**Background**

Our research group studies hand therapy and touch feedback. We need a soft robotic hand exoskeleton glove that opens and closes a weak hand, with its control unit and a jointed test hand on which it can be tried without a person. We build it ourselves, 20 sets a year, for our own experiments.

**Goals**

- Close and open each of the five digits separately under power.
- Finger range at least 80° at the knuckle, 90° at the middle joint and 60° at the end joint. The thumb must meet the index finger's pad.
- Full closing in at most 3 s.
- Hold 0.2 kg on one outstretched fingertip.
- Sense contact on both faces of each fingertip, and give a cue there that the wearer feels.
- One pull by a helper, of at most 110 N, frees a closed grip, even without power.
- Work for 90 minutes away from the mains, at 7.4 V.

**Constraints**

- First wearer and test hand: right hand; bare fingers 16.4 mm thick and 19.7 mm apart, little finger 14.4 mm, thumb 17.4 mm. Knuckle to middle joint to end joint: index 39 and 24 mm, middle 43 and 27, ring 32 and 27, little 28.5 and 21. Thumb joints 29 mm apart.
- Forearms from 58 mm across to 215 mm round.
- At most 100 g on the hand, and 1.2 kg for the whole set with test hand.
- Control unit within 170 x 80 x 55 mm, without its cable.
- The test hand stands by itself and bears 12 N at a fingertip.
- The wrist needs no drive.
- Dry indoor use; dust, but no splashing.

The designer's answer:

**What a fingertip asks of the drive**

The middle finger reaches farthest. Its pad lies 92 mm from the knuckle's axis, so 0.2 kg gives 0.2 x 9.81 x 0.092 = 0.18 N m. The test hand's axis lies 3.5 mm toward the palm from the finger's centre, so levers on the palm side are short. This moment sizes the drive.

**Cords instead of links**

Rigid links beside the fingers would keep their forces off the skin. But fingers 16.4 mm thick and 19.7 mm apart leave 3.3 mm between them, or 1.65 mm a finger for link, pin and padding. I use cords on the palm side and the back, and let the wearer's bones be the linkage.

Motors on the back of the hand would shorten the cords. Ten small gear motors weigh 10 x 12 = 120 g, which already breaks the hand's 100 g. They go on a forearm cuff, five flexor units in front and five extensor units behind, and drive through sheaths.

One motor could wind both cords of a digit. On the middle finger the flexor takes in 52 mm while the extensor pays out 58 mm, so a common drum would be 6 mm out. Each cord gets its own motor, which also lets the thumb swing and curl separately.

**Stiff hoops, stretching joints**

Each finger bone but the last carries a closed hoop of firm knit, 1 mm thick, which takes the flexor's outward pull as tension. Stretch knit 0.5 mm thick crosses the middle and end joints, and runs on under the hoop before it. That length matters: at 100° the back of a ring finger grows by 11.7 x 1.75 = 20 mm. Over the 15 mm between hoops that is 136 %, beyond the knit's 120 %; over the whole 28 mm band it is 73 %, and on the little finger, the worst, 10.7 x 1.75 / 23 = 81 %.

Printed resin guides are sewn on the hoops. Over the middle and end joints the extensor runs in domed shoes on felt, 15 x 8 mm. The felt, up to 11.5 mm long, must be sewn on by a single row across the finger, or the knit beneath it can't stretch. The flexors' guides on the upper palm band are open, so the cord lifts out as the knuckle bends and keeps its lever.

Knitting the glove in one piece would save seams, but needs a knitting programme for each hand. At 20 sets I cut strips by laser, set the shaped pieces on forms and sew them.

**Holding the sheaths back**

A sheath pushes on its end as hard as the cord pulls. Five flexors at 27 N push the lower palm band toward the fingers with 135 N. Stretch knit would follow, so the band is sewn through to woven stays, and these to tethers that run to the cuff. A tether's halves overlap by 48 x 17 mm, about 8 cm²; at 20 N/cm² they hold 160 N.

The cuff passes this pull to the arm by friction. With a friction coefficient of 0.5 it needs 135 / (2π x 0.5) = 43 N of hoop tension, shared by two straps.

**Winch and motor**

The motor is an N20 at 380:1, rated here at 0.135 N m and limited to 0.187 N m for a flexor. The cord winds at a radius of 4.25 mm, which gives 32 N and 44 N. I expect sheath and drum to pass on 0.6 of that: 19 N, and 26 N at the limit, taken as 27 N. At the straight knuckle the flexor's lever is about 9.3 mm, so the load needs 0.18 / 0.0093 = 19 N. A 12 mm core would leave 13 N. Extensors are rated at 0.1 N m, or 24 N, and limited to 0.125 N m, or 29 N.

The 0.5 mm braided polyethylene cord bears 300 N. Its knots may leave only 40 % of that, 120 N, or 2.7 times the highest pull. Before the winch it turns a quarter round an acetal drum, which presses a film sensor with 1.41 x 44 = 62 N; the sensor takes 100 N. This measures the pull that the therapist sets.

Housings are printed in ASA for the motor's heat, rails in PETG. Winches are turned in aluminium, their hubs in free-cutting steel.

**Letting go without power**

A 380:1 gearbox can hold the grip when the current stops, so cutting power is no release. Each winch sits on a hexagon, 2.5 mm deep, kept there by a magnet. Pulled out 2.8 mm it turns freely. A bent aluminium bar behind the five flexors' knobs draws them all in one pull. I estimate 85 N in a rated grip and 110 N at the limit.

**Fingertips**

Both cords end on the fingertip's knitted cap. Inside, a resin crown with a felt-lined hollow carries their pull to the finger and houses an 8 mm vibration motor. Two film sensors lie outside the cap, on flats under rubber pads, away from that pull.

**Control box and wiring**

Battery and controller board are 34 and 51 mm wide. Side by side they need 85 mm, more than the room allows, so the board lies above the battery, with a printed guard between. The PETG box is 142 x 57 mm under an aluminium lid.

Ten eight-core leads meet two 40-pole plugs, and five four-core fingertip leads meet a 20-pole plug. The fingertip leads run down the fingers' flanks and have slack loops on the back of the hand. All drives at their limits draw 5 x 0.62 + 5 x 0.45 = 5.4 A, behind a 7 A fuse. The stop switch cuts the drives.

**The test hand**

Its bones are resin, pinned with 2.5 mm steel, and with 3 mm at the thumb's saddle; palm and forearm are PLA. The forearm is hollow, with a 2.4 mm wall where it is straight. That part alone would weigh 2.9² x π x 9.4 x 1.24 = 308 g if solid. Its foot has two tongues for bench clamps, 120 mm from end to end, 40 mm wide and 4 mm thick.

**Assembly and service**

Pin the test hand together. Sew the glove while its fingers are empty, so the needle can pass, then pull it on. Wrap the cuff, lay the release bar on its ledge and screw on the units. Before a unit goes on, thread and knot its cord and close its covers. Each unit comes off its rail with two screws and one plug; to swap it, its cord and sheath must come out too. After a release, push the knobs home and zero the winches with the hand open.

**Check against the brief**

- Separate closing and opening: met, ten drives.
- Finger range: to be tested. The joints allow 90°, 100° and 70°. But at 80° the back of the index knuckle grows by 11.7 x 1.40 = 16 mm, and only 10 mm of knit lies free between upper palm band and hoop. That alone would be beyond its 120 %, and band or hoop would shift on the hand. So the band is sewn on the back only along its wrist edge, which frees the 8 mm of knit beneath it: 16.4 / 18 = 91 %. On the little finger, the worst, it is 10.7 x 1.40 / (7.5 + 8) = 97 %.
- Thumb to index pad: to be tested.
- Closing in 3 s: a finger's extensor turns 779° at 380°/s, 2.1 s; the thumb is estimated at 2.3 s. Met at rated speed.
- 0.2 kg on a fingertip: to be tested. It needs all of the rated pull; only the current limit gives a margin. The thumb's flexor has a shorter lever at the saddle and needs the same test.
- Fingertip sensing: met, two sensors each. The cue is to be tested, since the vibration has to pass the crown's floor and the felt.
- Release at 110 N: not met yet. The estimate has no margin at the current limit, so the bar needs a 2:1 lever: 110 / 2 = 55 N. Its pivot on the rail, its handle's travel of 2 x 3 = 6 mm and a catch that keeps the bar pulled have to be worked out. At full grip the cords use up the straps' friction, so the rail also needs a fixed grip to pull the lever against. A test must then also show that this pull doesn't turn the cuff on the arm instead.
- 90 minutes at 7.4 V: 2.2 Ah at an estimated 1 A gives 2.2 h; to be tested.
- Fit to the first hand: met. The joints lie at the brief's distances, and the knit is 16 mm wide inside for fingers of 16.4 mm. Another hand needs at least new hoops and caps, cut to its measure.
- Forearms: met. The cuff is drawn on an arm 58 mm across, 182 mm round. At 215 mm its slit opens by 33 mm, and the straps reach about 70 mm past it. Their spare ends let the cuff out to about 240 mm.
- 100 g on the hand: estimated at 50 g, to be weighed.
- 1.2 kg for the set: estimated at 1.1 kg from its pieces' volumes, without the release lever, cords, sheaths and leads; to be weighed with them.
- Control unit: met, about 148 x 72 x 49 mm with strap, feet and switch.
- Test hand: it stands on its 74 mm foot; 12 N at a fingertip is to be tested. Sideways, 0.36 m up, 12 N would tip it if it stood free: 4.3 N m against at most 1.2 x 9.81 x 0.037 = 0.44 N m. So for such loads two bench clamps hold the foot's tongues. Across the tongues each clamp bears 4.3 / (2 x 0.037) = 58 N. At 21 mm from the forearm's wall this bends a tongue with 6 x 58 x 21 / (40 x 4²) = 11 MPa, and PLA bears about 50 MPa. Whether clamps are allowed is still to be asked; without them the foot must be wider and weighted.
- Indoor use: to be tested. Covers shut the motor units, but their vents stay open to fine dust.

**What I accept**

The release doesn't latch: the winches are sure to run free only while the bar is held. Its lever must lock when pulled, or a powered motor may close the hand again. There is no brake, so a long grip relies on gear friction and a small holding current. Nothing on the glove stops a finger at straight; the extensors' force limit must do that. A weak hand needs more, so the controller also stops each extensor's winch at its zero, where the digit is straight. If one joint stays bent, the next can still be drawn back, and there only the force limit guards it. At the current limit that is 29 x 0.6 x 0.0147 = 0.26 N m on a middle joint; what a weak joint bears must be worked out first, and the limit set below it. At full pull the cuff presses the arm with 43 / (29 x 90) = 0.016 MPa, so slip and comfort need a trial before long sessions. That is 120 mmHg, enough to stop the blood: the controller must cap the summed pull of all ten cords, and the straps be set to match. This is not met yet: what pressure an arm bears for 90 minutes has to be worked out first. Each 10 mmHg allows only 135 x 10 / 120 = 11 N in all, so the cap costs grip. The tethers keep the wrist nearly straight.

The model that follows doesn't have the lever and the rail's fixed grip yet. Before anyone wears the glove, lever, grip and pull cap must all be in, and the extensors' stops proved on the test hand. Its own joints stop at straight, so for this test the winches are zeroed with the fingers half bent, and must halt there.

design.py (build123d, millimetres) builds the pieces and their assembly, and ends with product, the parts list, where each made piece names the folder of its shop programs. Its other words: bodies: what moves as one, the first standing still; joins: how the copies of a body hold; joints: a tree, each at 0 in the pose drawn; stops: copies that meet at the end of a range; couples: gears, screws, belts and cables; cables: drawn only; order: each copy with the way it comes from, and how far; show: about six seconds of the product at work; slings: cloth or cord fast to two bodies; yearly: how many are made in a year; spec: the ratings, loads, sizes and flows of such a product; drives: what moves each axis; tools: tool points with their payload. Part 1 of 4:

FILE: design.py
"""A knitted, tendon-driven hand exoskeleton on its display hand, with forearm cuff and control box."""

import functools
import math
from bisect import bisect
from itertools import accumulate
from typing import NamedTuple

from build123d import *


UP = (Align.CENTER, Align.CENTER, Align.MIN)
DOWN = (Align.CENTER, Align.CENTER, Align.MAX)

# ---------------------------------------------------------------- hand and glove
KNIT, LINING = 1, 0.5  # stretch knit of nylon and elastane, which gives 120 per cent; the thinner runs on under the sleeves
STIFF = 1.2
# Sleeves and fingertips are closed hoops and thimbles of firm knit, cut to the wearer's measure, here the display hand's.
# They give 15 per cent and then hold: the thumb's takes 17 to 19.5 across, a finger's 16 to 18.4
SHELL = 1
STITCH_D = 0.8  # a sleeve is sewn to the knit under it by one row, so that the knit stretches from row to row
RIBS, RIB_H, RIB_FADE = 44, 0.5, 10
WRIST_Z, BALL_Z, THUMB_Z, WEB_Z, KNUCKLE_Z = 148, 216, 238, 252, 275.5  # glove's edge; fold of the thumb's ball; roots of thumb, little finger and the rest
FLANK_X = 29.7  # of the bare palm, beside the thumb

# Sections of the bare hand: z, left and right edge, half thickness there; x, y and radius of the thumb's ball, its blend
ARM_R, ARM_Z = 29, 94
ARM_ROWS = [
    (ARM_Z, -28.8, 28.8, 28.8, 28.8),
    (112, -28.7, 28.7, 27.4, 27.4),
    (130, -28.6, 28.4, 24.8, 24.8),
    (WRIST_Z, -28.5, 28, 22.5, 22.5),
]
HAND_ROWS = [
    ARM_ROWS[-1],
    (164, -28.3, 27.5, 21.3, 21.3),
    (180, -28.5, 27, 20, 20.3, 10, -2, 12, 8),
    (195, -32.3, 27.5, 18.5, 19, 19.5, -3, 12.5, 8),
    (210, -37.5, 28.5, 16.3, 17.3, 27.5, -2, 12, 10),
    (224, -40.8, 29.5, 14, 15.3, 34.5, -0.5, 10.5, 10),
    (THUMB_Z, -43, FLANK_X, 11.8, 13.5, 40.7, 1, 9.1, 9),
    (WEB_Z, -45.6, FLANK_X, 9.5, 11.8, 40.9, 1, 9, 10),
]
KNUCKLE_ROWS = [(WEB_Z - KNIT, -27.7, FLANK_X - 0.2, 9.9, 11.6), (264, -27.6, 30, 9.6, 9.8), (KNUCKLE_Z, -27.5, 30.3, 9.4, 9.4)]

# Edges of the two palm bands, x and z
LOWER_BAND = [(-52, 213.5), (-37, 214.5), (-24, 216.5), (-12, 220.5), (0, 225.5), (12, 229.5), (26, 228.5), (52, 227.5)]
LOWER_BAND_H, LOWER_BAND_END, BALL_BAND_Z = 10, 26, 228  # the resin ends at the thumb's ball, where stretch knit closes the band
BALL_LOOP, LOOP_R, LOOP_H = (36.5, 234.5), 2.5, 0.6  # x and z of the raised loop on the ball
BAND_STITCHES, BAND_STITCH_Z = (-30, -18, -5.5, 7), (2, 5.5)  # it is bonded to the knit, and bar-tacked to the stays between the sheaths
BAND_END_STITCHES = [(24.5, 233.5), (24.5, 236.5)]  # to the ball's band
# Two stays of woven cloth, which doesn't stretch, lie inside the knit. Tethers and lower band are sewn through to them, and so take the sheaths' push
STAY_T, STAY_SUNK, STAY_X, STAY_Y, STAY_Z = 0.5, 0.1, (-32, 18), 11, (150, 236)
BACK_TONGUE = [(10, 232), (26, 232), (27, 218), (36.5, 211), (33, 201), (26, 204)]  # carries the thumb's extensor sheath
UPPER_BAND = [(-55, 251.5), (-33, 251.5), (-4, 264.5), (16, 267), (40, 267)]
UPPER_BAND_TOP = [(-55, 259.5), (-33, 259.5), (-22, 270), (6, 275), (40, 275)]
UPPER_BAND_R, UPPER_BAND_ENDS, UPPER_BAND_BLEND = 10.6, (-36, 20.5), 6  # a closed hoop of firm tape

GUIDE_R, GUIDE_L, GUIDE_LIFT, GUIDE_BORE, GUIDE_EDGE = 1.8, 3.2, 0.8, 1.2, 4.2  # raised tendon guides, with round mouths
GUIDE_BASE, GUIDE_STITCHES = (7.4, 4, 0.8), 5.2  # they are printed, and sewn on the knit
BACK_GUIDE_BASE = (12, 7)  # on the back of the upper band, where the extensor presses them on the knuckles
GUIDE_SHOE, GUIDE_SUNK = 1, 0.4  # a sleeve's guide has a curved shoe, which its stitches draw into the knit
SPARE_GUIDE_TURN, SPARE_GUIDE_Z = 52, (6, 11.5)  # two more on the flank of the thumb's sleeve, in line with the ball's loop, for another way of the cord
# Over each finger joint the extensor's guide is a domed shoe on a felt pad, which spreads its 21 N over 170 mm2
KNUCKLE_SHOE, KNUCKLE_DOME = (15, 8), 18
KNUCKLE_PAD_T, KNUCKLE_PAD_WRAP, KNUCKLE_PAD_L, END_PAD_L = 1.5, 120, 11.5, 8.5
ANCHOR_R, ANCHOR_L, ANCHOR_LIFT = 2.2, 7, 1.4  # sheath ends
CLAMP_W, CLAMP_L, CLAMP_H, CLAMP_T, CLAMP_OFF = 8, 7.5, 3.5, 1.5, 2.8
SMALL_SCREW, SMALL_CLEAR, NUT_AF, NUT_H, NUT_SEAT = 1.6, 1.8, 3.2, 1.3, 2.1  # the clamp's nut lies under its pad
CLAMP_LIFT = CLAMP_H - 0.65  # the sheath stands 0.25 out of its groove, and the clamp squeezes it by that
CORD_D, SHEATH_D, SOCKET_D, SOCKET_L = 0.5, 2, 2.2, 4  # braided polyethylene, 300 N, in nylon tube lined with PTFE
THUMB_TAB, THUMB_SOCKET = (13.5, 228.5), (32.5, 207)  # x and z of the thumb's sheath clamp; of its extensor's socket
BALL_GUIDE_Z = 233  # of the extensor on the thumb's ball
FLEX, EXTEND = -1, 1  # palm side and back, as the sign of y


class Digit(NamedTuple):
    x: float
    y: float
    turn: float  # of its plane of flexion
    r: float  # over the sleeves
    root: float  # where it leaves the glove's body
    base: float  # height of its base joint
    neck: float  # base joint to first sleeve
    links: tuple  # joint to joint
    gaps: tuple  # half the width of each further joint band
    cap: float  # straight length of the fingertip, under its half ball
    ranges: tuple
    guide_at: tuple  # x and z on the upper band
    anchor_x: float
    lean: float  # of the flexor's sheath


MIDDLE_X, FINGER_PITCH, FINGER_R, BASE_Z = 1.5, 19.7, 9.5, 271
FINGER_RANGES, FINGER_GAPS, FINGER_CAP = (90, 100, 70), (7.5, 5), 10  # middle and end joints
DIGITS = {
    "Thumb": Digit(40.9, 1, -50, 10, THUMB_Z, 242, 5, (29,), (6.5,), 9.5, (55, 80), (), 0, -30),
    "Index": Digit(MIDDLE_X + FINGER_PITCH, 0, 0, FINGER_R, KNUCKLE_Z, BASE_Z, 14, (39, 24), FINGER_GAPS, FINGER_CAP, FINGER_RANGES, (18, 271), 13, -15),
    "Middle": Digit(MIDDLE_X, 0, 0, FINGER_R, KNUCKLE_Z, BASE_Z, 14, (43, 27), FINGER_GAPS, FINGER_CAP, FINGER_RANGES, (1.5, 269.5), 1, 0),
    "Ring": Digit(MIDDLE_X - FINGER_PITCH, 0, 0, FINGER_R, KNUCKLE_Z, BASE_Z, 11.5, (32, 27), FINGER_GAPS, FINGER_CAP, FINGER_RANGES, (-16, 265), -12, 12),
    "Little": Digit(MIDDLE_X - 2 * FINGER_PITCH, 0, 0, 8.5, WEB_Z, 255.5, 11.5, (28.5, 21), (6, 4.5), 9, FINGER_RANGES, (-34, 255.5), -24.5, 25),
}
THUMB, INDEX, MIDDLE, RING, LITTLE = DIGITS.values()
PINCH, FINGERS = (THUMB, INDEX, MIDDLE), (INDEX, MIDDLE, RING, LITTLE)

# The display hand is jointed, so that the glove has bones to move; its fingers bear 12 N at the tip
AXIS_Y, HUB_R, TONGUE_W, PLAY = -3.5, 3.6, 4.6, 0.3
NECK_FRONT, NECK_BACK, HEEL = 5, 10, 4  # from the base joint's axis
NECK_W, BEVEL = 9.6, 1  # the bevels spare the knit and the extensor as a joint opens
# The thumb's saddle joint is one slanted hinge in its ball: it swings the thumb before the palm and rolls its pad toward the fingers
SADDLE_AT, SADDLE_TURN, SADDLE_LEAN, SPREAD = (26, -1.5, 220), -38, 34, 110
SADDLE_R, SADDLE_W = 4.5, 12
SADDLE_PIN_D, SADDLE_PIN_L, SADDLE_RUN, SADDLE_SEAT = 3, 24, 3.4, 3.2
ROOT_AT, ROOT_R = (38, 0, 226), 6.5  # the knee between the saddle and the thumb's post
PIN_D, PIN_L, LONG_PIN_L, PIN_RUN, PIN_SEAT = 2.5, 10, 50, 2.9, 2.7  # each pin is bonded in its fork
STRETCH = 0.2  # on the radius: the knit is 2.5 per cent under size, and grips the bones
ARM_WALL, FOOT_R, FOOT_H = 2.4, 37, 4
FOOT_TONGUES, FOOT_TURN = (120, 40), 15  # for two bench clamps, without which 12 N at a fingertip tips the hand; turned clear of the control box
SPIGOT_R, SPIGOT_L, SPIGOT_FLAT, SPIGOT_PLAY = 17, 10, 15.8, 0.25
PALM_HOLLOW = [(WRIST_Z + SPIGOT_L, 0, 15.5, 15), (198, -6, 21, 13.5), (232, -12, 21, 6)]  # z, x and half axes
TIP_SENSOR_D, FILM, TIP_TILT, TIP_FLAT = 8, 0.3, 45, 1  # on flats outside the cap, where the cords' pull doesn't reach them
TIP_PAD_D, TIP_PAD_T, TIP_WIRE_D = 9, 1, 1
# In each fingertip a crown shuts vibration motor and splice in behind a floor; its cushioned hollow takes the cords' pull to the finger
BUZZER_D, BUZZER_H, BUZZER_ROOM, TIP_CROWN = 8, 2, (8.4, 2.2), 4.4
CROWN_WALL, SEAT_EASE, CUSHION = 0.8, 0.5, 1
TIP_LEAD_D, TIP_SPLICE, SLACK_R = 1.2, 5.4, 4.6
TIP_LEAD_BACK, TIP_LEAD_BESIDE, TIP_LEAD_FLANK = 40, 72, 115  # round from the back of the finger: at its root, beside the knuckle's pad, and beyond it

# Hook-and-loop tabs, tethers and cuff
TAPE = 1.5
TAB_W, TAB_H, TAB_L, TAB_R, TAB_AT, TAB_LEAN = 19.5, 12, 22, 3, (0.5, 21.6, 176.5), 3.8
TETHER_W, TETHER_L, TETHER_AT, TETHER_LEAN, TETHER_TURN = 17, 82.5, (6.5, 29.9), 5.8, 6  # box-stitched to its stay over 26
CUFF_TETHER_L, TETHER_LAP = 52, 48  # glove and cuff part here, by moulded hooks that hold 20 N a cm2
TETHER_FOOT, TETHER_BEND = 26, 10  # box-stitched on the cuff, under the rail
CUFF_R, CUFF_T, CUFF_H, CUFF_WRAP = ARM_R - 0.6, 5, ARM_Z - FOOT_H, 358  # its padding is squeezed by the arm
# The cuff opens beside the flexors' rail. Two hook straps are sewn under that rail, cross the slit and close on the bare flank.
# Their spare ends are turned back as pull tabs, and let out for arms of 180 to 240 round
CUFF_SLIT, CLOSURE_H, CLOSURE_Z = -45, 20, (14, 46)
CLOSURE_SEWN, CLOSURE_HOOKED, CLOSURE_SPARE = 55, 80, 65  # degrees round the cuff
CLOSURE_FOLD_R, CLOSURE_FOLD_L = 1.5, 2

# ---------------------------------------------------------------- motor units
RAIL_FACE, RAIL_DEPTH, RAIL_H, RAIL_KEY = 37.5, 11, 84, (4, 0.6)
RAIL_Z = {FLEX: ARM_Z - RAIL_H, EXTEND: FOOT_H}
RAIL_STITCHES, RAIL_STITCH_Z, TUNNEL = (-8, 8), (2, 28, 33, 64, 81), TAPE + 0.2
UNIT_LEFT, UNIT_RIGHT, UNIT_D, UNIT_H, UNIT_PITCH, UNIT_TOP = -32.5, 28.5, 27.5, 14.4, 17.6, 71
WALL, BACK_WALL, FLOOR, COVER_T, UNIT_CORNER = 1.5, 2, 1.2, 1, 2.5
MOTOR_AT = (-9.8, -8.6, 7.4)  # middle of the gearbox's face
BULKHEAD, WINCH_ROOM = 1.5, 13.2
N20_W, N20_H, N20_GEARS, N20_CAN, N20_BACK = 12, 10, 9, 15, 32  # N20 gear motor
N20_SHAFT, N20_FLAT, N20_SHAFT_L, N20_BOSS, N20_APART = 3, 2.5, 10, 4, 9
# Quick release: each winch is driven by a greased hexagon on the motor's shaft, and a magnet keeps it there. Pulled out by its knob it runs free.
# One bar draws all five flexors' knobs at once, with about 85 N in a rated grip, and needs no power
HUB_AF, HUB_HEX_L, HUB_STEM_D, HUB_STEM_L, HUB_BORE, HUB_LEAD = 8, 4, 5.05, 4.5, 3.03, 0.5
HUB_X, HUB_GRIP, SET_SCREW_L, RELEASE = -12.9, 2.5, 2.5, 2.8  # the hub's inner face; length of hexagon in the winch; the winch's travel
MAGNET_D, MAGNET_H, STOP_PIN_D, STOP_PIN_L, STOP_PIN_SEAT, STOP_PIN_UP = 5, 2, 2, 16, 2.1, 4.3
WINCH_SEAT, WINCH_CORE, WINCH_FLANGE, WINCH_GROOVE, WINCH_BORE = 12, 8, 3.6, 2, 5.1
WINCH_D, WINCH_JOURNAL_D = WINCH_SEAT - 0.3, WINCH_SEAT - 0.1  # the housing shrouds the flanges, too closely for a slack cord to pass; the free end runs in its wall
WINCH_SOCKET, WINCH_SOCKET_L, WINCH_BORE_L = HUB_AF + 0.1, HUB_GRIP + 0.1, HUB_GRIP + HUB_STEM_L + MAGNET_H
WINCH_BODY_L, WINCH_NECK_D, WINCH_NECK_L = 11.3, 4, 5  # the stop pin and the unit's screw pass the neck
KNOB_D, KNOB_L, KNOB_NECK_D, KNOB_NECK_L = 14, 5, 6, 2  # smooth, so that it can't wind the cord against the gearing
CORD_HOLE_D, CORD_HOLE_R, KNOT_D, KNOT_DEPTH, KNOT_Z = 0.8, 4.9, 2.5, 2, 7.9
WINCH_X = HUB_X - HUB_HEX_L + HUB_GRIP
WINCH_L = WINCH_X - UNIT_LEFT + KNOB_NECK_L + KNOB_L
CORD_X, WINCH_R = WINCH_X - WINCH_FLANGE - WINCH_GROOVE / 2, (WINCH_CORE + CORD_D) / 2
SHROUD_X, SHROUD_SLOT, SHROUD_LEAD = -16, 5.6, 0.4  # where the shroud begins; its slot for cord and knot
STOP_PIN_X = WINCH_X - WINCH_BODY_L - RELEASE - STOP_PIN_D / 2
BAR_T, BAR_R, BAR_Z, BAR_REACH, BAR_FLANGE, BAR_PLAY = 1.5, 1.5, (1, 85.4), 13.6, 10, 0.2  # the release bar: z on the rail, reach past the knobs' necks
BAR_HANDLE, BAR_EYE, BAR_LEDGE = (34, 52), (18, 40), (8, 3)  # its handle takes two fingers; a ledge of the rail keeps it on the knobs
DRUM_D, DRUM_CORE, DRUM_L, DRUM_GROOVE = 6, 4.6, 2.6, 1.3
DRUM_PIN_D, DRUM_BORE, CARRIER_H, CARRIER_CHEEK, CARRIER_BACK, PUCK_D, PUCK_REACH = 1.5, 1.6, 5, 1.1, 4.2, 3.5, 4.5
DRUM_R, CARRIER_W = (DRUM_CORE + CORD_D) / 2, DRUM_D + 0.2
CORD_Z = UNIT_H - 0.2 - CARRIER_H / 2
DRUM_AT = (CORD_X - DRUM_R, -22.2, CORD_Z)
CORD_Y = DRUM_AT[1] - DRUM_R
SENSOR_W, SENSOR_TAIL, SENSOR_TURN, LEAD_WAY = 4.8, (2.4, 3), 45, (-19, 6.2)
VENT_X, VENT = (1.5, 11.5, 15.5), (9, 2)  # in floor and cover: air rises through the stack, past each motor
EAR_X, EAR, EAR_SLOT = 20.5, (2, 9, 10), 1.5  # grips the lead, and keeps a pull off its plug
PILOT_D, CLEAR_D, HEAD_ROOM = 1.7, 2.4, 4.6  # for the 2.2 tapping screws
COVER_SCREW_L, COVER_PILOT_L, UNIT_SCREW_L, UNIT_PILOT_L = 8, 7.6, 9.5, 9
MOUNT_X, MOUNT_Z, MOUNT_WALL = (-28.4, 24.4), 3.2, 1.4  # the screws' heads are sunk, so that the released winch passes
COVER_SPLIT = -8
WINCH_COVER_SCREWS, MOTOR_COVER_SCREWS = [(-29.6, -19.6), (-11.1, -23.9)], [(-4.6, -23.9), (24.6, -23)]
UNIT_BOARD, UNIT_BOARD_AT, BOARD_SLOT = (23, 12.6, 1), (9.5, -21, 7.5), 1.4
MOTOR_PADS, SENSOR_PADS = (5.5, 4.2), (-7, -3.5)  # on the unit's board
UNIT_SOCKET, UNIT_PLUG, UNIT_SOCKET_AT = (11.8, 3.2, 4.2), (10.2, 2, 5.6), (2.5, 0)  # Molex PicoBlade, 8 poles

# ---------------------------------------------------------------- control box
BOX_L, BOX_W, BOX_H, BOX_WALL, BOX_CORNER, BOX_FOOT = 142, 57, 38, 2, 2, TAPE
BOX_AT, BOX_TURN = (129.5, 1), 37.5
LID_T, LID_LIP, LID_SCREWS, POST_R = 2, 0.4, (127, 43), 3.7
GASKET_T, GASKET_W, LID_GAP = 4, 3.4, 2.5  # the lid is screwed down on four bosses, which squeeze the foam to the gap; it is drawn free
LID_Z = BOX_H + LID_GAP
INSERT_D, INSERT_L, BOX_SCREW, BOX_SCREW_L, BOARD_SCREW_L, BOX_CLEAR, LID_SINK = 3.5, 5, 2.5, 6, 12, 2.9, 5.6
STRAP_X, STRAP_W, STRAP_R, STRAP_SPAN, STRAP_TOP = 12.5, 25, 4, (-30.5, 36.5), 44.5
TONGUE_X, TONGUE_WIDE, TONGUE_END, TONGUE_DROP = 10, 20, 8, 12
FEET = (118, 40)
PACK, PACK_X, PAD, PADS_APART = (96, 34, 13), 15, (42, 30, 3), 48  # the guard presses the pads on the pack
GUARD_Z, GUARD_T, GUARD_LIFT = 17, 1.6, 3.2  # a plate between the pack and the board, whose longest tails stand out 2
GUARD_X, GUARD_RIBS, GUARD_RIB = (-37.5, 64), 16, (72, 1.8)
PACK_SOCKET, PACK_PLUG, PACK_SOCKET_AT, PACK_PITCH = (10.2, 5.2, 10), (8.4, 3.4, 15), (-46, 10), 5  # Amass XT30
MAIN_BOARD, MAIN_BOARD_AT, MAIN_HOLES = (96, 51, 1.6), (10.5, 0, GUARD_Z + GUARD_T + GUARD_LIFT), (88, 43)
HARNESS_AT, FINGER_AT, POWER_AT, USB_X = [(-16, -20), (-16, 20)], (24, -20), (-42, 0), 27  # on the board
HARNESS_POLES, FINGER_POLES, SHD_PITCH, SHD_W, SHD_H, SHD_MATED = 40, 20, 1, 5.1, 4.5, 6.5  # JST SHD, crimped on AWG 32 to 28
POWER_SOCKET, POWER_PLUG = (9, 7.9, 8.5), (7.4, 6, 10)  # JST VH, side entry
POWER_PIN_X, POWER_PITCH, POWER_HOLE = POWER_AT[0] + POWER_SOCKET[2] / 2 + 1, 3.96, 1.7
SWITCH_AT, GROMMET_AT, JACK_AT = (-9.5, 18), (8, 32), (8, 12)  # y and z in the near end
SWITCH_RIM, SWITCH_CUT, SWITCH_DEPTH, SWITCH_TILT = (21, 15, 2), (19.2, 13), 12.5, 10
SWITCH_TAB, SWITCH_TABS = (0.8, 4.8, 7.5), (0, 7)
GROMMET_NOTCH, GROMMET_LIP, JACK_HOLE, USB_WINDOW = 12, 2, 8.2, (12, 9)
COVER_STUD_X, COVER_STUD_D = 14, 3  # of the port cover's tether
CHARGER, CHARGER_AT = (20, 4, 16), (-48.5, 4)  # x and z on the front wall
PLUG_GRIP = 0.04  # friction lock
BRANCH_D, TRUNK_D, LEAD_D, LEAD_R, SLEEVE_D = 4.6, 7, 1.7, 5.2, 9
TIE_STRAP, TIE_HEAD = (2.5, 1), (5, 4.7, 3.6)


# ================================================================ shapes of the hand
def lower_band_z(x):
    """Height of the lower band's lower edge."""
    k = bisect([a for a, _ in LOWER_BAND], x)
    (x0, z0), (x1, z1) = LOWER_BAND[k - 1], LOWER_BAND[k]
    return z0 + (z1 - z0) * (x - x0) / (x1 - x0)


def section(row, grow, ribbed):
    """The hand's outline at one row, grown outward: a tapered slot, blended with the ball of the thumb."""
    z, left, right, r0, r1, *ball = row

    def beyond(p):
        t = min(max((p.real - left - r0) / max(right - r1 - left - r0, 1e-6), 0), 1)
        palm = abs(p - (left + r0) * (1 - t) - (right - r1) * t) - r0 * (1 - t) - r1 * t
        if not ball:
            return palm
        thumb = abs(p - complex(*ball[:2])) - ball[2]
        return min(palm, thumb) - max(ball[3] - abs(palm - thumb), 0) ** 2 / (4 * ball[3])

    def slope(p):
        return complex(beyond(p + 0.05) - beyond(p - 0.05), beyond(p + 0.05j) - beyond(p - 0.05j)) / 0.1

    fine = [complex(left, 0)]
    while len(fine) < 10 or abs(fine[-1] - fine[0]) > 0.25:
        p = fine[-1] + 0.2j * slope(fine[-1]) / abs(slope(fine[-1]))
        fine.append(p - beyond(p) / slope(p).conjugate())
    run = [0, *accumulate(abs(b - a) for a, b in zip(fine, fine[1:] + fine[:1]))]
    count, points = RIBS * (4 if ribbed else 2), []
    for k in range(count):
        i = bisect(run, s := run[-1] * k / count) - 1
        p = fine[i] + (fine[i + 1] - fine[i]) * (s - run[i]) / (run[i + 1] - run[i])
        rib = ribbed and RIB_H * math.sin(k * math.pi / 4) ** 2 * min(max((lower_band_z(p.real) - z) / RIB_FADE, 0), 1)
        p += slope(p) / abs(slope(p)) * (grow + rib)
        points.append((p.real, p.imag, z))
    return Wire([Edge.make_spline(points, periodic=True, parameters=list(range(count + 1)))])


@functools.cache
def skin(part, grow=0.0, ribbed=False):
    rows = {"arm": ARM_ROWS, "hand": HAND_ROWS, "knuckles": KNUCKLE_ROWS}[part]
    return Solid.make_loft([section(row, grow, ribbed) for row in rows])


def below(solid, z):
    return solid.split(Plane.XY.offset(z), Keep.BOTTOM)


def beyond_x(solid, x):
    return solid.split(Plane.YZ.offset(x), Keep.TOP)


@functools.cache
def spot(part, x, z, side, lean=0, grow=KNIT + STIFF):
    """A plane on the outside of a palm band: z out of the glove, y up the tendon."""
    point, normal = max(skin(part, grow).find_intersection_points(Axis((x, 0, z), (0, side, 0))), key=lambda hit: side * hit[0].Y)
    way = Vector(-math.sin(math.radians(lean)), 0, math.cos(math.radians(lean)))
    return Plane(point, way.cross(normal).normalized(), normal)


def guide_spot(d, side):
    """Where a guide is sewn: a finger's on the upper band, the thumb's on the back of its ball."""
    if d is THUMB:
        return spot("hand", THUMB.x + 3, BALL_GUIDE_Z, side, -20, 2 * KNIT)
    return Plane((d.guide_at[0], side * (UPPER_BAND_R + KNIT), d.guide_at[1]), (-side, 0, 0), (0, side, 0))


def on_round(r, side):
    """On the palm side or the back of a digit: z outward, y up the tendon."""
    return Location(Plane((0, side * r, 0), (-side, 0, 0), (0, side, 0)))


def knuckle_spot(d, k):
    """On the pad over joint k, where a guide keeps the extensor off the knuckle."""
    return on_digit(d, joint_heights(d)[k]) * on_round(d.r - SHELL + KNUCKLE_PAD_T, EXTEND)


def anchor_spot(d, side):
    if d is THUMB:
        return spot("hand", *(THUMB_TAB if side == FLEX else THUMB_SOCKET), side, d.lean)
    z = lower_band_z(d.anchor_x) + LOWER_BAND_H / 2 * (1 + clamped(d, side))
    return spot("hand", d.anchor_x, z, side, d.lean)


def clamped(d, side):
    """The three flexors of the pinch have sheath clamps that can be reset; the other sheaths are bonded in sockets."""
    return side == FLEX and d in PINCH


def clamp_place(d):
    return Location(anchor_spot(d, FLEX)) * Pos(CLAMP_OFF, 0, CLAMP_H)


def bone_r(d):
    return d.r - SHELL - LINING + STRETCH


def joint_heights(d):
    return list(accumulate(d.links, initial=d.base))


def on_digit(d, z):
    return Pos(d.x, d.y, z) * Rot(0, 0, d.turn)


def sleeve_span(d, k):
    """From and to, above the joint of link k."""
    start = d.gaps[k - 1] if k else d.neck
    return start, d.links[k] - d.gaps[k] if k < len(d.links) else start + d.cap + d.r


def guide_heights(d, k):
    start, end = sleeve_span(d, k)
    if k == len(d.links):
        return [GUIDE_EDGE]
    return [GUIDE_EDGE, end - start - GUIDE_EDGE] if end - start > 3 * GUIDE_EDGE else [(end - start) / 2]


def across(z):
    """On a joint's axis, with the cylinder's axis along it."""
    return Location((0, AXIS_Y, z), (0, 90, 0))


# ================================================================ glove
def shoulder_openings():
    """What passes through the top of the glove's body: the little finger and the three knuckles."""
    with BuildSketch(Plane.XY.offset(WEB_Z - KNIT)) as openings:
        with Locations((LITTLE.x, LITTLE.y)):
            Circle(bone_r(LITTLE) - STRETCH)
        add(Pos(0, 0, KNIT - WEB_Z) * Face(section(KNUCKLE_ROWS[0], 0, False)))
    return openings.sketch


def glove_hollow():
    """The room in the glove's body: above the thumb's web it is closed at the flank."""
    with BuildPart() as hollow:
        add(below(skin("hand", 0, True), WEB_Z - KNIT))
        with BuildSketch(Plane.XZ):
            with Locations((FLANK_X, THUMB_Z)):
                Polygon((0, 30), (0, 1), (2 * KNIT, -5), (30, -5), (30, 30), align=None)
        extrude(amount=20, both=True, mode=Mode.SUBTRACT)
    return hollow.part


@functools.cache
def make_glove_body():
    with BuildPart() as body:
        add(skin("hand", KNIT, True))
        add(glove_hollow(), mode=Mode.SUBTRACT)
        split(bisect_by=Plane.YZ.offset(FLANK_X + KNIT), keep=Keep.BOTTOM)
        extrude(shoulder_openings(), KNIT + 1, dir=(0, 0, 1), mode=Mode.SUBTRACT)
    return body.part


def stay(side):
    (left, right), (low, high) = STAY_X, STAY_Z
    with BuildPart() as panel:
        with BuildSketch(Plane.XZ.offset(-side * STAY_Y)):
            with Locations((left, low)):
                Rectangle(right - left, high - low, align=Align.MIN)
        extrude(amount=2 * STAY_Y, dir=(0, side, 0))
        add(skin("hand", STAY_T - STAY_SUNK), mode=Mode.INTERSECT)
        add(skin("hand", -STAY_SUNK), mode=Mode.SUBTRACT)
    return panel.part


def make_palm_stay():
    return stay(FLEX)


def make_back_stay():
    return stay(EXTEND)


def ball_knit(low, high):
    """The knit on the thumb's ball, beyond the flank of the glove's body."""
    with BuildPart() as knit:
        add(below(beyond_x(skin("hand", KNIT, True), FLANK_X + KNIT), high))
        add(skin("hand", 0, True), mode=Mode.SUBTRACT)
        split(bisect_by=Plane.XY.offset(low))
    return knit.part


def make_thumb_gusset():
    return ball_knit(WRIST_Z, BALL_Z)


def make_thumb_knit():
    return ball_knit(BALL_Z, THUMB_Z)


def ball_loop():
    return spot("hand", *BALL_LOOP, FLEX, 0, KNIT).offset(LOOP_H - LOOP_R)


def make_ball_band():
    with BuildPart() as band:
        add(below(beyond_x(skin("hand", 2 * KNIT), LOWER_BAND_END + 0.1), THUMB_Z))
        with Locations(ball_loop()):
            Sphere(LOOP_R + KNIT)
            Sphere(LOOP_R, mode=Mode.SUBTRACT)
        add(skin("hand", KNIT), mode=Mode.SUBTRACT)
        split(bisect_by=Plane.XY.offset(BALL_BAND_Z))
    return band.part


def make_glove_knuckles():
    with BuildPart() as knuckles:
        add(skin("knuckles", KNIT))
        add(below(skin("knuckles"), KNUCKLE_Z - KNIT), mode=Mode.SUBTRACT)
        split(bisect_by=Plane.XY.offset(WEB_Z))
        with Locations(*[(d.x, d.y, KNUCKLE_Z) for d in (INDEX, MIDDLE, RING)]):
            Cylinder(bone_r(MIDDLE) - STRETCH, 3 * KNIT, mode=Mode.SUBTRACT)
    return knuckles.part


def sheath_end(with_clamp):
    """A socket, or the grooved pad of a clamp, on the lower band; the cord leaves it along y."""
    with BuildPart() as end:
        if with_clamp:
            with BuildSketch(Plane.XY.offset(CLAMP_H)):
                with Locations((CLAMP_OFF / 2, 0)):
                    RectangleRounded(CLAMP_W, CLAMP_L, 2)
                with Locations((CLAMP_OFF, 0)):
                    Circle(SMALL_CLEAR / 2, mode=Mode.SUBTRACT)
            extrude(amount=-CLAMP_H - 2 * STIFF)
        with Locations(Location((0, 0, CLAMP_LIFT if with_clamp else ANCHOR_LIFT), (90, 0, 0))):
            if with_clamp:
                Box(GUIDE_BORE, GUIDE_BORE, CLAMP_L + 1, align=(Align.CENTER, Align.MIN, Align.CENTER), mode=Mode.SUBTRACT)
            else:
                Cylinder(ANCHOR_R, ANCHOR_L)
            Cylinder(GUIDE_BORE / 2, CLAMP_L + 1, mode=Mode.SUBTRACT)
            with Locations((0, 0, -1)):
                Cylinder(SOCKET_D / 2, SOCKET_L + 2, align=UP, mode=Mode.SUBTRACT)
    return end.part


def make_lower_palm_band():
    """Open at the thumb's ball, so that it springs over the knuckles; the ball's band is sewn to both its ends."""
    with BuildPart() as band:
        with BuildSketch(Plane.XZ):
            with BuildLine():
                lower, upper = Spline(LOWER_BAND), Spline([(x, z + LOWER_BAND_H) for x, z in LOWER_BAND])
                Line(lower @ 0, upper @ 0)
                Line(lower @ 1, upper @ 1)
            make_face()
            split(bisect_by=Plane.YZ.offset(LOWER_BAND_END), keep=Keep.BOTTOM)
        extrude(amount=40, both=True)
        with BuildSketch(Plane.XZ):  # tongue under the thumb's clamp
            with Locations(Location(THUMB_TAB, THUMB.lean) * Pos(CLAMP_OFF / 2, CLAMP_L / 2 - 0.6)):
                RectangleRounded(CLAMP_W + 1.6, 2 * CLAMP_L, 2.5)
        extrude(amount=40)
        with BuildSketch(Plane.XZ):
            Polygon(*reversed(BACK_TONGUE), align=None)
            fillet(vertices().filter_by(lambda v: v.Y < BALL_Z), 2)
        extrude(amount=-40)
        with BuildSketch(Plane.XZ):
            with Locations(*[(x, lower_band_z(x) + z) for x in BAND_STITCHES for z in BAND_STITCH_Z], *BAND_END_STITCHES):
                Circle(STITCH_D / 2)
        extrude(amount=40, both=True, mode=Mode.SUBTRACT)
        add(skin("hand", KNIT + STIFF), mode=Mode.INTERSECT)
        for with_clamp in (True, False):
            with Locations(*[anchor_spot(d, side) for d in DIGITS.values() for side in (FLEX, EXTEND) if clamped(d, side) == with_clamp]):
                add(sheath_end(with_clamp))
        add(skin("hand", KNIT), mode=Mode.SUBTRACT)
        with BuildSketch(*[Plane(clamp_place(d)).offset(-NUT_SEAT) for d in PINCH]):
            RegularPolygon(NUT_AF / 2 + 0.1, 6, major_radius=False, rotation=30)
        extrude(amount=-CLAMP_H - STIFF, mode=Mode.SUBTRACT)
    return band.part


def make_sheath_clamp():
    with BuildPart() as clamp:
        with BuildSketch():
            with Locations((-CLAMP_OFF / 2, 0)):
                RectangleRounded(CLAMP_W, CLAMP_L, 2)
            Circle(SMALL_CLEAR / 2, mode=Mode.SUBTRACT)
        extrude(amount=CLAMP_T)
    return clamp.part


def upper_band_outline():
    """The band as seen from the palm."""
    with BuildSketch() as outline:
        with BuildLine():
            FilletPolyline(*UPPER_BAND, radius=UPPER_BAND_BLEND)
            FilletPolyline(*UPPER_BAND_TOP, radius=UPPER_BAND_BLEND)
            Line(UPPER_BAND[0], UPPER_BAND_TOP[0])
            Line(UPPER_BAND[-1], UPPER_BAND_TOP[-1])
        make_face()
    return outline.sketch


def make_upper_palm_band():
    (left, right), r = UPPER_BAND_ENDS, UPPER_BAND_R
    with BuildPart() as band:
        with BuildSketch():
            with Locations(((left + right) / 2, 0)):
                SlotCenterToCenter(right - left, 2 * (r + KNIT))
                SlotCenterToCenter(right - left, 2 * r, mode=Mode.SUBTRACT)
        extrude(amount=KNUCKLE_Z)
        extrude(Plane.XZ * upper_band_outline(), 2 * r, both=True, mode=Mode.INTERSECT)
    return band.part


def eyelet():
    """A tendon guide about the z axis."""
    with BuildPart() as ring:
        with BuildSketch(Plane.XZ):
            with Locations(((GUIDE_R + GUIDE_BORE / 2) / 2, 0)):
                SlotOverall(GUIDE_L, GUIDE_R - GUIDE_BORE / 2, rotation=90)
        revolve(axis=Axis.Z)
    return ring.part


GUIDE_EYE = Pos(0, 0, GUIDE_BASE[2] + GUIDE_LIFT)
SHOE_EYE = Pos(0, 0, GUIDE_SUNK + GUIDE_LIFT)


def guide_base(size):
    """Outline of a guide's foot, with two stitch holes on each side."""
    with BuildSketch() as base:
        RectangleRounded(*size, size[1] / 4)
        with GridLocations(GUIDE_STITCHES, 2 * STITCH_D + 0.2, 2, 2):
            Circle(STITCH_D / 2, mode=Mode.SUBTRACT)
    return base.sketch


def flat_guide(size):
    with BuildPart() as guide:
        with Locations(GUIDE_EYE * Rot(90, 0, 0)):
            add(eyelet())
        split(bisect_by=Plane.XY)
        extrude(guide_base(size), GUIDE_BASE[2])
    return guide.part


def make_cord_guide():
    return flat_guide(BACK_GUIDE_BASE)


def make_open_guide():
    """The flexor lifts out as the finger bends, and keeps its lever to the end of the range."""
    with BuildPart() as guide:
        add(flat_guide(GUIDE_BASE[:2]))
        with Locations(GUIDE_EYE):
            Box(GUIDE_BORE + 0.2, 2 * GUIDE_L, 2 * GUIDE_R, align=UP, mode=Mode.SUBTRACT)
    return guide.part


def shoe_guide(size, r, dome=0):
    """A guide on a shoe that is curved round the finger to r, and along it to the dome's radius if it has one."""
    def under(grow):
        with BuildPart() as form:
            with BuildSketch(Plane.YZ):
                with Locations((0, -r)):
                    Rectangle(size[1] + 2, r + grow, align=(Align.CENTER, Align.MIN))
                if dome:
                    with Locations((0, -dome)):
                        Circle(dome + grow, mode=Mode.INTERSECT)
            revolve(axis=Axis((0, 0, -r), (0, 1, 0)))
        return form.part.rotate(Axis((0, 0, -r), (0, 1, 0)), 180)

    with BuildPart() as guide:
        extrude(guide_base(size), r / 2, both=True)
        add(under(GUIDE_SHOE), mode=Mode.INTERSECT)
        with Locations(SHOE_EYE * Rot(90, 0, 0)):
            add(eyelet())
            Cylinder(GUIDE_BORE / 2, 2 * size[1], mode=Mode.SUBTRACT)
        add(under(0), mode=Mode.SUBTRACT)
    return guide.part


def make_sleeve_guide():
    return shoe_guide(GUIDE_BASE[:2], FINGER_R - GUIDE_SUNK)


def make_knuckle_guide():
    return shoe_guide(KNUCKLE_SHOE, FINGER_R - SHELL + KNUCKLE_PAD_T, KNUCKLE_DOME)


def make_knuckle_pad():
    return wrap(FINGER_R - SHELL, KNUCKLE_PAD_T, KNUCKLE_PAD_L, KNUCKLE_PAD_WRAP)


def make_end_pad():
    return wrap(FINGER_R - SHELL, KNUCKLE_PAD_T, END_PAD_L, KNUCKLE_PAD_WRAP)


def band_size(d, k):
    """Inner radius, thickness and width of the knit over joint k. Beyond the base it lines the sleeve before it too; the last lines the cap."""
    r = bone_r(d) - STRETCH
    if k == 0:
        return r, KNIT, d.base + d.neck - d.root
    if k > len(d.links):
        return r, LINING, seat_z(d, d.r - SHELL)
    return r, LINING, d.links[k - 1] - sleeve_span(d, k - 1)[0] + d.gaps[k - 1]


def hoop(r, thickness, width):
    with BuildPart() as ring:
        with BuildSketch():
            Circle(r + thickness)
            Circle(r, mode=Mode.SUBTRACT)
        extrude(amount=width)
    return ring.part


def joint_band(d, k):
    return hoop(*band_size(d, k))


def sleeve(d, k):
    """The pulley of link k: a closed hoop, which takes the flexor's outward pull as tension."""
    start, end = sleeve_span(d, k)
    return hoop(d.r - SHELL, SHELL, end - start)


def lead_flank(d):
    """The side on which a fingertip's lead leaves, as the sign of x."""
    return 1 if d is LITTLE else -1


def tip_lead_turn(d, angle=TIP_LEAD_FLANK):
    return Rot(0, 0, -lead_flank(d) * (min(angle, 180 - angle) if d is THUMB else angle))


def buzzer_z(d):
    return d.cap + d.r - TIP_CROWN


def tip_lead_z(d):
    return buzzer_z(d) - BUZZER_ROOM[1] / 2


def tip_seat(d):
    """Height of the centre, and radius, of the hollow in the crown."""
    r = d.r + SEAT_EASE
    return buzzer_z(d) - BUZZER_ROOM[1] - CROWN_WALL - r, r


def seat_z(d, wide):
    """Height at which the hollow has the given radius."""
    z, r = tip_seat(d)
    return round(z + math.sqrt(r**2 - wide**2), 1)


def tip_flat(d, side):
    """Seat of a fingertip's sensor: z out of the cap, y toward its crown."""
    return Pos(0, 0, d.cap) * facing(side) * Rot(90 - TIP_TILT, 0, 0) * Pos(0, 0, d.r - TIP_FLAT)


def tip_wire_way(d, side):
    """Where a sensor's wires go in to the crown's slot, z outward."""
    return tip_flat(d, side) * Pos(side * lead_flank(d) * (TIP_WIRE_D - TIP_SENSOR_D / 2), 0)


def facing(side):
    """What lies on the palm side, turned to the back if need be."""
    return Rot(0, 0, 90 + 90 * side)


def tip_form(d, inside=0):
    """A fingertip's outside with the flats of its sensors, or the same so much further in."""
    r = d.r - inside
    with BuildPart() as form:
        with BuildSketch(Plane.XZ):
            with BuildLine():
                Polyline((0, d.cap + r), (0, 0), (r, 0), (r, d.cap))
                CenterArc((0, d.cap), r, 0, 90)
            make_face()
        revolve(axis=Axis.Z)
        with Locations(*[tip_flat(d, side) * Pos(0, 0, -inside) for side in (FLEX, EXTEND)]):
            Cylinder(d.r, 2 * TIP_FLAT, align=UP, mode=Mode.SUBTRACT)
    return form.part


def cap(d):
    """A knitted thimble; both cords end on its guides. Lead and wires are drawn with a needle between its loops."""
    with BuildPart() as thimble:
        add(tip_form(d))
        add(tip_form(d, SHELL), mode=Mode.SUBTRACT)
    return thimble.part


def crown(d):
    """Fills the cap's end. The vibration motor slides into a slot from the flank, and the splice lies in the slot's mouth."""
    (z, r), (width, height) = tip_seat(d), BUZZER_ROOM
    with BuildPart() as insert:
        add(tip_form(d, SHELL))
        split(bisect_by=Plane.XY.offset(seat_z(d, d.r - SHELL - CROWN_WALL)))
        with Locations((0, 0, z)):
            Sphere(r, mode=Mode.SUBTRACT)
        with BuildSketch(Plane.XY.offset(buzzer_z(d))):
            with Locations((lead_flank(d) * d.r / 2, 0)):
                SlotCenterToCenter(d.r, width)
        extrude(amount=-height, mode=Mode.SUBTRACT)
        with Locations(*[tip_wire_way(d, side) for side in (FLEX, EXTEND)]):
            Cylinder(TIP_WIRE_D / 2, SHELL + height, align=DOWN, mode=Mode.SUBTRACT)
    return insert.part


def cushion(d):
    """Covers the crown's hollow and rim, down to the lining."""
    z, r = tip_seat(d)
    with BuildPart() as dish:
        with Locations((0, 0, z)):
            Sphere(r)
            Sphere(r - CUSHION, mode=Mode.SUBTRACT)
        split(bisect_by=Plane.XY.offset(seat_z(d, d.r - SHELL)))
    return dish.part


def make_tip_sensor():
    with BuildPart() as sensor:
        Cylinder(TIP_SENSOR_D / 2, FILM, align=UP)
    return sensor.part


def make_fingertip_pad():
    with BuildPart() as pad:
        Cylinder(TIP_PAD_D / 2, TIP_PAD_T, align=UP)
    return pad.part


def make_buzzer():
    with BuildPart() as buzzer:
        Cylinder(BUZZER_D / 2, BUZZER_H, align=DOWN)
        fillet(buzzer.edges().sort_by(Axis.Z)[0], 0.4)
    return buzzer.part


def make_wrist_tab():
    with BuildPart() as tab:
        with BuildSketch():
            with Locations((0, -TAB_H / 2)):
                RectangleRounded(TAB_W, TAB_H, TAB_R + TAPE)
                RectangleRounded(TAB_W - 2 * TAPE, TAB_H - 2 * TAPE, TAB_R, mode=Mode.SUBTRACT)
        extrude(amount=TAB_L)
    return tab.part


def tether(length):
    with BuildPart() as tape:
        with BuildSketch() as outline:
            Rectangle(TETHER_W, length, align=(Align.CENTER, Align.MIN))
            fillet(outline.vertices().group_by(Axis.Y)[-1], 5)
        extrude(amount=TAPE)
    return tape.part


def make_tether():
    return tether(TETHER_L - CUFF_TETHER_L + TETHER_LAP)


TETHER_KNEE = Pos(0, 0, -TETHER_BEND) * Rot(TETHER_LEAN, 0, 0) * Pos(0, 0, TETHER_BEND)  # where the cuff's tether turns down the cuff


def make_cuff_tether():
    with BuildPart() as tape:
        add(tether(CUFF_TETHER_L))
        with BuildSketch(Plane.XZ):
            Rectangle(TETHER_W, TAPE, align=(Align.CENTER, Align.MIN))
        revolve(axis=Axis((0, 0, -TETHER_BEND), (1, 0, 0)), revolution_arc=TETHER_LEAN)
        with Locations(TETHER_KNEE):
            Box(TETHER_W, TETHER_FOOT, TAPE, align=(Align.CENTER, Align.MAX, Align.MIN))
    return tape.part


def wrap(r, thickness, height, angle):
    """Cloth laid round the arm, from the x axis on."""
    with BuildPart() as cloth:
        with BuildSketch(Plane.XZ):
            with Locations((r, 0)):
                Rectangle(thickness, height, align=Align.MIN)
        revolve(axis=Axis.Z, revolution_arc=angle)
    return cloth.part


def make_cuff():
    return wrap(CUFF_R, CUFF_T, CUFF_H, CUFF_WRAP)


def make_cuff_closure():
    r, turn, fold = CUFF_R + CUFF_T, CLOSURE_SEWN + CLOSURE_HOOKED, CLOSURE_FOLD_R + TAPE
    with BuildPart() as strap:
        add(wrap(r, TAPE, CLOSURE_H, turn))
        with BuildSketch():
            with Locations(Rot(0, 0, turn) * Pos(r + fold, CLOSURE_FOLD_L)):
                Circle(fold)
                Rectangle(2 * fold, 2 * fold, align=(Align.CENTER, Align.MIN), mode=Mode.INTERSECT)
                Rectangle(2 * fold, CLOSURE_FOLD_L, align=(Align.CENTER, Align.MAX))
                Circle(CLOSURE_FOLD_R, mode=Mode.SUBTRACT)
                Rectangle(2 * CLOSURE_FOLD_R, CLOSURE_FOLD_L, align=(Align.CENTER, Align.MAX), mode=Mode.SUBTRACT)
        extrude(amount=CLOSURE_H)
        with Locations(Rot(0, 0, turn - CLOSURE_SPARE)):
            add(wrap(r + 2 * fold - TAPE, TAPE, CLOSURE_H, CLOSURE_SPARE))
    return strap.part


# ================================================================ display hand
def spigot(grow):
    with BuildSketch(Plane.XY.offset(WRIST_Z)) as outline:
        Circle(SPIGOT_R + grow)
        Rectangle(2 * (SPIGOT_FLAT + grow), 3 * SPIGOT_R, mode=Mode.INTERSECT)
    return outline.sketch


def make_forearm():
    bore, neck = ARM_R - ARM_WALL, SPIGOT_FLAT - ARM_WALL
    with BuildPart() as arm:
        Cylinder(FOOT_R, FOOT_H, align=UP)
        chamfer(arm.edges().filter_by(GeomType.CIRCLE), 0.5)
        with BuildSketch():
            RectangleRounded(*FOOT_TONGUES, 6, rotation=FOOT_TURN)
        extrude(amount=FOOT_H)
        Cylinder(ARM_R, ARM_Z, align=UP)
        add(skin("arm"))
        extrude(spigot(0), SPIGOT_L)
        chamfer(arm.faces().sort_by(Axis.Z)[-1].edges(), 0.6)
        with BuildSketch(Plane.XZ):
            Polygon((0, 0), (bore, 0), (bore, ARM_Z), (bore - 6, WRIST_Z - 14), (neck, WRIST_Z - 2), (neck, WRIST_Z + SPIGOT_L), (0, WRIST_Z + SPIGOT_L), align=None)
        revolve(axis=Axis.Z, mode=Mode.SUBTRACT)
    return arm.part


def knuckle_slot(d):
    """Room for a knuckle's tongue and for its wide neck. The floor stops the heel at straight."""
    swing, lean, shoulder = math.radians(d.ranges[0]), 3 * NECK_BACK, max(d.root - KNIT - d.base, 0)
    lip = Vector(NECK_FRONT * math.cos(swing), NECK_FRONT * math.sin(swing))
    front, back = -HUB_R - PLAY, NECK_BACK + 1.2
    rise = lip.Y + (lip.X - front) / math.tan(swing)
    with BuildPart() as slot:
        with BuildSketch(Plane.YZ.offset(-TONGUE_W / 2 - PLAY)):
            with Locations((AXIS_Y, 0)):
                Polygon((front, -HEEL), (back, -HEEL), (back, shoulder), (lean, shoulder), (lean, lean), (-lean, lean), (-lean, rise), (front, rise), align=None)
        extrude(amount=TONGUE_W + 2 * PLAY)
        with BuildSketch(Plane.YZ):
            with Locations((AXIS_Y, 0)):
                Polygon((0, -0.5), (NECK_BACK + PLAY, -0.5), (NECK_BACK + PLAY, shoulder), (lean, shoulder), (lean, lean), (0, lean), align=None)
                Circle(NECK_FRONT - PLAY, mode=Mode.SUBTRACT)
        extrude(amount=NECK_W / 2 + PLAY, both=True)
        behind, low_corner = AXIS_Y + NECK_FRONT + 1, (Align.CENTER, Align.MIN, Align.MIN)
        with Locations((0, behind, shoulder)):  # no thin horns beside the neck
            Box(2 * (bone_r(d) + PLAY), d.r, NECK_FRONT + 1, align=low_corner)
    return slot.part


SADDLE = Pos(SADDLE_AT) * Rot(0, 0, SADDLE_TURN) * Rot(SADDLE_LEAN, 0, 0)
KNEE = (SADDLE.inverse() * Pos(ROOT_AT)).position  # as seen from the saddle
KNEE_OUT, KNEE_TURN = math.hypot(KNEE.X, KNEE.Y), math.degrees(math.atan2(KNEE.Y, KNEE.X))


def saddle_relief():
    """Room for the thumb's root; its two walls stop the swing."""
    far, half = 3 * KNEE_OUT, SADDLE_W / 2 + PLAY
    with BuildPart() as relief:
        with BuildSketch(Plane.XY.offset(-half)):
            Circle(SADDLE_R + PLAY)
            for turn in (KNEE_TURN, KNEE_TURN - SPREAD):
                with Locations(Rot(0, 0, turn)):
                    Rectangle(far, 2 * SADDLE_R, align=(Align.MIN, Align.CENTER))
        extrude(amount=2 * half)
        with BuildSketch(Plane.XZ.rotated((0, 0, KNEE_TURN - SPREAD))):
            with Locations((0, -half)):
                Rectangle(far, 2 * half, align=Align.MIN)
            with Locations((KNEE_OUT, KNEE.Z)):
                Circle(ROOT_R + PLAY)
        revolve(axis=Axis.Z, revolution_arc=SPREAD)
        with PolarLocations(KNEE_OUT, 2, KNEE_TURN - SPREAD, 2 * SPREAD):
            with Locations((0, 0, KNEE.Z)):
                Sphere(ROOT_R + 2 * PLAY)
    return SADDLE * relief.part

def make_palm():
    with BuildPart() as palm:
        add(below(skin("hand"), WEB_Z - KNIT))
        with BuildPart(mode=Mode.SUBTRACT):  # the ball above the saddle's lower cheek is the thumb's
            with Locations((FLANK_X, 0, BALL_Z)):
                Box(40, 40, 80, align=(Align.MIN, Align.CENTER, Align.CENTER))
            split(bisect_by=Plane(SADDLE).offset(-SADDLE_W / 2 - PLAY))
            with Locations((FLANK_X, 0, BALL_Z)):
                Box(40, 40, 40, align=(Align.MIN, Align.CENTER, Align.MIN))
        add(below(skin("knuckles"), KNUCKLE_Z - KNIT))
        add(saddle_relief(), mode=Mode.SUBTRACT)
        with Locations(SADDLE * Pos(0, 0, SADDLE_PIN_L / 2 + 0.5)):
            Cylinder(SADDLE_SEAT / 2, 2 * SADDLE_PIN_L, align=DOWN, mode=Mode.SUBTRACT)
        for d in FINGERS:
            with Locations(on_digit(d, d.root - KNIT - 1)):
                Cylinder(bone_r(d), d.base + NECK_FRONT - d.root + KNIT + 1, align=UP)
            with Locations(on_digit(d, d.base)):
                add(knuckle_slot(d), mode=Mode.SUBTRACT)
        with Locations(on_digit(MIDDLE, BASE_Z) * across(0)):
            Cylinder(PIN_SEAT / 2, LONG_PIN_L + 12, mode=Mode.SUBTRACT)
        with Locations(on_digit(LITTLE, LITTLE.base) * across(0) * Pos(0, 0, -PIN_L / 2)):
            Cylinder(PIN_SEAT / 2, 2 * PIN_L + 1, mode=Mode.SUBTRACT)
        with Locations(on_digit(LITTLE, LITTLE.root + KNIT)):  # flats round the little finger's pin
            with GridLocations(PIN_L + 3, 1, 2, 1):
                Box(3, 2 * LITTLE.r, 2 * NECK_FRONT, align=UP, mode=Mode.SUBTRACT)
        extrude(spigot(SPIGOT_PLAY), SPIGOT_L + 0.5, mode=Mode.SUBTRACT)
        for z, x, length, depth in PALM_HOLLOW:
            with BuildSketch(Plane((x, 0, z))):
                Ellipse(length, depth)
        loft(ruled=True, mode=Mode.SUBTRACT)
    return palm.part


def knuckle(neck):
    """The tongue of a finger's base joint with its heel, and behind the axis a wide neck."""
    with BuildPart() as joint:
        with BuildSketch(Plane.YZ):
            with Locations((AXIS_Y, 0)):
                Circle(HUB_R)
                Polygon((0, -HUB_R), (HUB_R, -HEEL), (NECK_BACK - BEVEL, -HEEL), (NECK_BACK, BEVEL - HEEL), (NECK_BACK, HUB_R), (0, HUB_R), align=None)
        extrude(amount=TONGUE_W / 2, both=True)
        with Locations((0, AXIS_Y + NECK_FRONT, 0)):
            Box(NECK_W, NECK_BACK - NECK_FRONT, neck, align=(Align.CENTER, Align.MIN, Align.MIN))
        with Locations(across(0)):
            Cylinder(PIN_RUN / 2, TONGUE_W, mode=Mode.SUBTRACT)
    return joint.part


def mitre(r, angle, z=0, way=1):
    """A bone's end at a joint, from the palm side to the back. The flat stops it at straight, the mitre at full flexion."""
    return [(-r - 1, z + way * (r + 1 + AXIS_Y) * math.tan(math.radians(angle / 2))), (AXIS_Y, z), (r - BEVEL, z), (r + 1, z + way * (1 + BEVEL))]


def forked(r, foot, length, angle):
    """A round bone on the given foot, which ends in the fork of the next joint."""
    with BuildPart() as shank:
        with BuildSketch(Plane.YZ):
            Polygon(*foot, *reversed(mitre(r, angle, length, -1)), align=None)
        extrude(amount=r + 1, both=True)
        with Locations(across(length)):
            Cylinder(HUB_R, 2 * r + 2)
            Cylinder(HUB_R + PLAY, TONGUE_W + 2 * PLAY, mode=Mode.SUBTRACT)
            Cylinder(PIN_SEAT / 2, 2 * r + 2, mode=Mode.SUBTRACT)
        Cylinder(r, 3 * length, mode=Mode.INTERSECT)
    return shank.part


def make_thumb_root():
    """Hub on the saddle's pin, spoke, knee, and the post that carries the thumb's base joint."""
    r, post_z = bone_r(THUMB), THUMB_Z - 2 * KNIT
    with BuildPart() as root:
        with Locations(SADDLE):
            Cylinder(SADDLE_R, SADDLE_W)
            Box(KNEE_OUT, 2 * SADDLE_R, SADDLE_W, rotation=(0, 0, KNEE_TURN), align=(Align.MIN, Align.CENTER, Align.CENTER))
            Cylinder(SADDLE_RUN / 2, SADDLE_W, mode=Mode.SUBTRACT)
        with Locations(ROOT_AT):
            Sphere(ROOT_R)
        with BuildSketch(Plane(ROOT_AT)):
            Circle(ROOT_R - 0.5)
        with BuildSketch(Plane((THUMB.x, THUMB.y, post_z))):
            Circle(r - 0.5)
        loft()
        with Locations(on_digit(THUMB, post_z)):
            add(forked(r, [(-r - 1, 0), (r + 1, 0)], THUMB.base - post_z, THUMB.ranges[0]))
    return root.part


def bone(d, k):
    """Link k of a digit, from its own joint upward."""
    r, last, tongued = bone_r(d), k == len(d.links), k or d is THUMB
    start = sleeve_span(d, k)[0]
    length = start + sum(tip_seat(d)) - CUSHION if last else d.links[k]
    foot = mitre(r, d.ranges[k]) if tongued else [(-r - 1, d.neck), (r + 1, d.neck)]
    with BuildPart() as link:
        if last:
            z, tip_r = start + tip_seat(d)[0], tip_seat(d)[1] - CUSHION
            with Locations((0, 0, z)):
                Sphere(tip_r)
                Cylinder(tip_r + 1, length, align=DOWN)
            with BuildSketch(Plane.YZ):
                Polygon(*foot, (r + 1, length + 1), (-r - 1, length + 1), align=None)
            extrude(amount=r + 1, both=True, mode=Mode.INTERSECT)
        else:
            add(forked(r, foot, length, d.ranges[k + 1]))
        if tongued:
            with Locations(across(0)):
                Cylinder(HUB_R + PLAY, 2 * r + 2, mode=Mode.SUBTRACT)
            with BuildSketch(Plane.YZ):
                with Locations((AXIS_Y, 0)):
                    Circle(HUB_R)
                    Polygon((0, 0), (2 * HUB_R, 0), (2 * HUB_R, start), (foot[0][0] - AXIS_Y, start + 2), (foot[0][0] - AXIS_Y, foot[0][1]), align=None)
            extrude(amount=TONGUE_W / 2, both=True)
            with Locations(across(0)):
                Cylinder(PIN_RUN / 2, TONGUE_W, mode=Mode.SUBTRACT)
        else:
            add(knuckle(d.neck))
        Cylinder(r, 3 * length, mode=Mode.INTERSECT)
    return link.part


# ================================================================ the digits' pieces; like links share theirs
def make_thumb_sleeve():
    return sleeve(THUMB, 0)


def make_thumb_cap():
    return cap(THUMB)


def make_index_first_sleeve():
    return sleeve(INDEX, 0)


def make_middle_first_sleeve():
    return sleeve(MIDDLE, 0)


def make_ring_first_sleeve():
    return sleeve(RING, 0)


def make_little_first_sleeve():
    return sleeve(LITTLE, 0)


def make_index_second_sleeve():
    return sleeve(INDEX, 1)


def make_long_second_sleeve():
    return sleeve(MIDDLE, 1)


def make_little_second_sleeve():
    return sleeve(LITTLE, 1)


def make_finger_cap():
    return cap(INDEX)


def make_little_cap():
    return cap(LITTLE)


def make_thumb_crown():
    return crown(THUMB)


def make_finger_crown():
    return crown(INDEX)


def make_little_crown():
    return crown(LITTLE)


def make_thumb_cushion():
    return cushion(THUMB)


def make_finger_cushion():
    return cushion(INDEX)


def make_little_cushion():
    return cushion(LITTLE)


def make_thumb_base_band():
    return joint_band(THUMB, 0)


def make_thumb_end_band():
    return joint_band(THUMB, 1)


def make_finger_base_band():
    return joint_band(INDEX, 0)


def make_ring_base_band():
    return joint_band(RING, 0)


def make_little_base_band():
    return joint_band(LITTLE, 0)


def make_finger_middle_band():
    return joint_band(INDEX, 1)


def make_long_middle_band():
    return joint_band(MIDDLE, 1)


def make_ring_middle_band():
    return joint_band(RING, 1)


def make_little_middle_band():
    return joint_band(LITTLE, 1)


def make_finger_end_band():
    return joint_band(INDEX, 2)


def make_long_end_band():
    return joint_band(MIDDLE, 2)


def make_little_end_band():
    return joint_band(LITTLE, 2)


def make_thumb_tip_lining():
    return joint_band(THUMB, 2)


def make_tip_lining():
    return joint_band(INDEX, 3)


def make_little_tip_lining():
    return joint_band(LITTLE, 3)


def make_thumb_bone():
    return bone(THUMB, 0)


def make_thumb_tip_bone():
    return bone(THUMB, 1)


def make_index_first_bone():
    return bone(INDEX, 0)


def make_middle_first_bone():
    return bone(MIDDLE, 0)


def make_ring_first_bone():
    return bone(RING, 0)


def make_little_first_bone():
    return bone(LITTLE, 0)


def make_index_second_bone():
    return bone(INDEX, 1)


def make_long_second_bone():
    return bone(MIDDLE, 1)


def make_little_second_bone():
    return bone(LITTLE, 1)


def make_finger_tip_bone():
    return bone(INDEX, 2)


def make_little_tip_bone():
    return bone(LITTLE, 2)
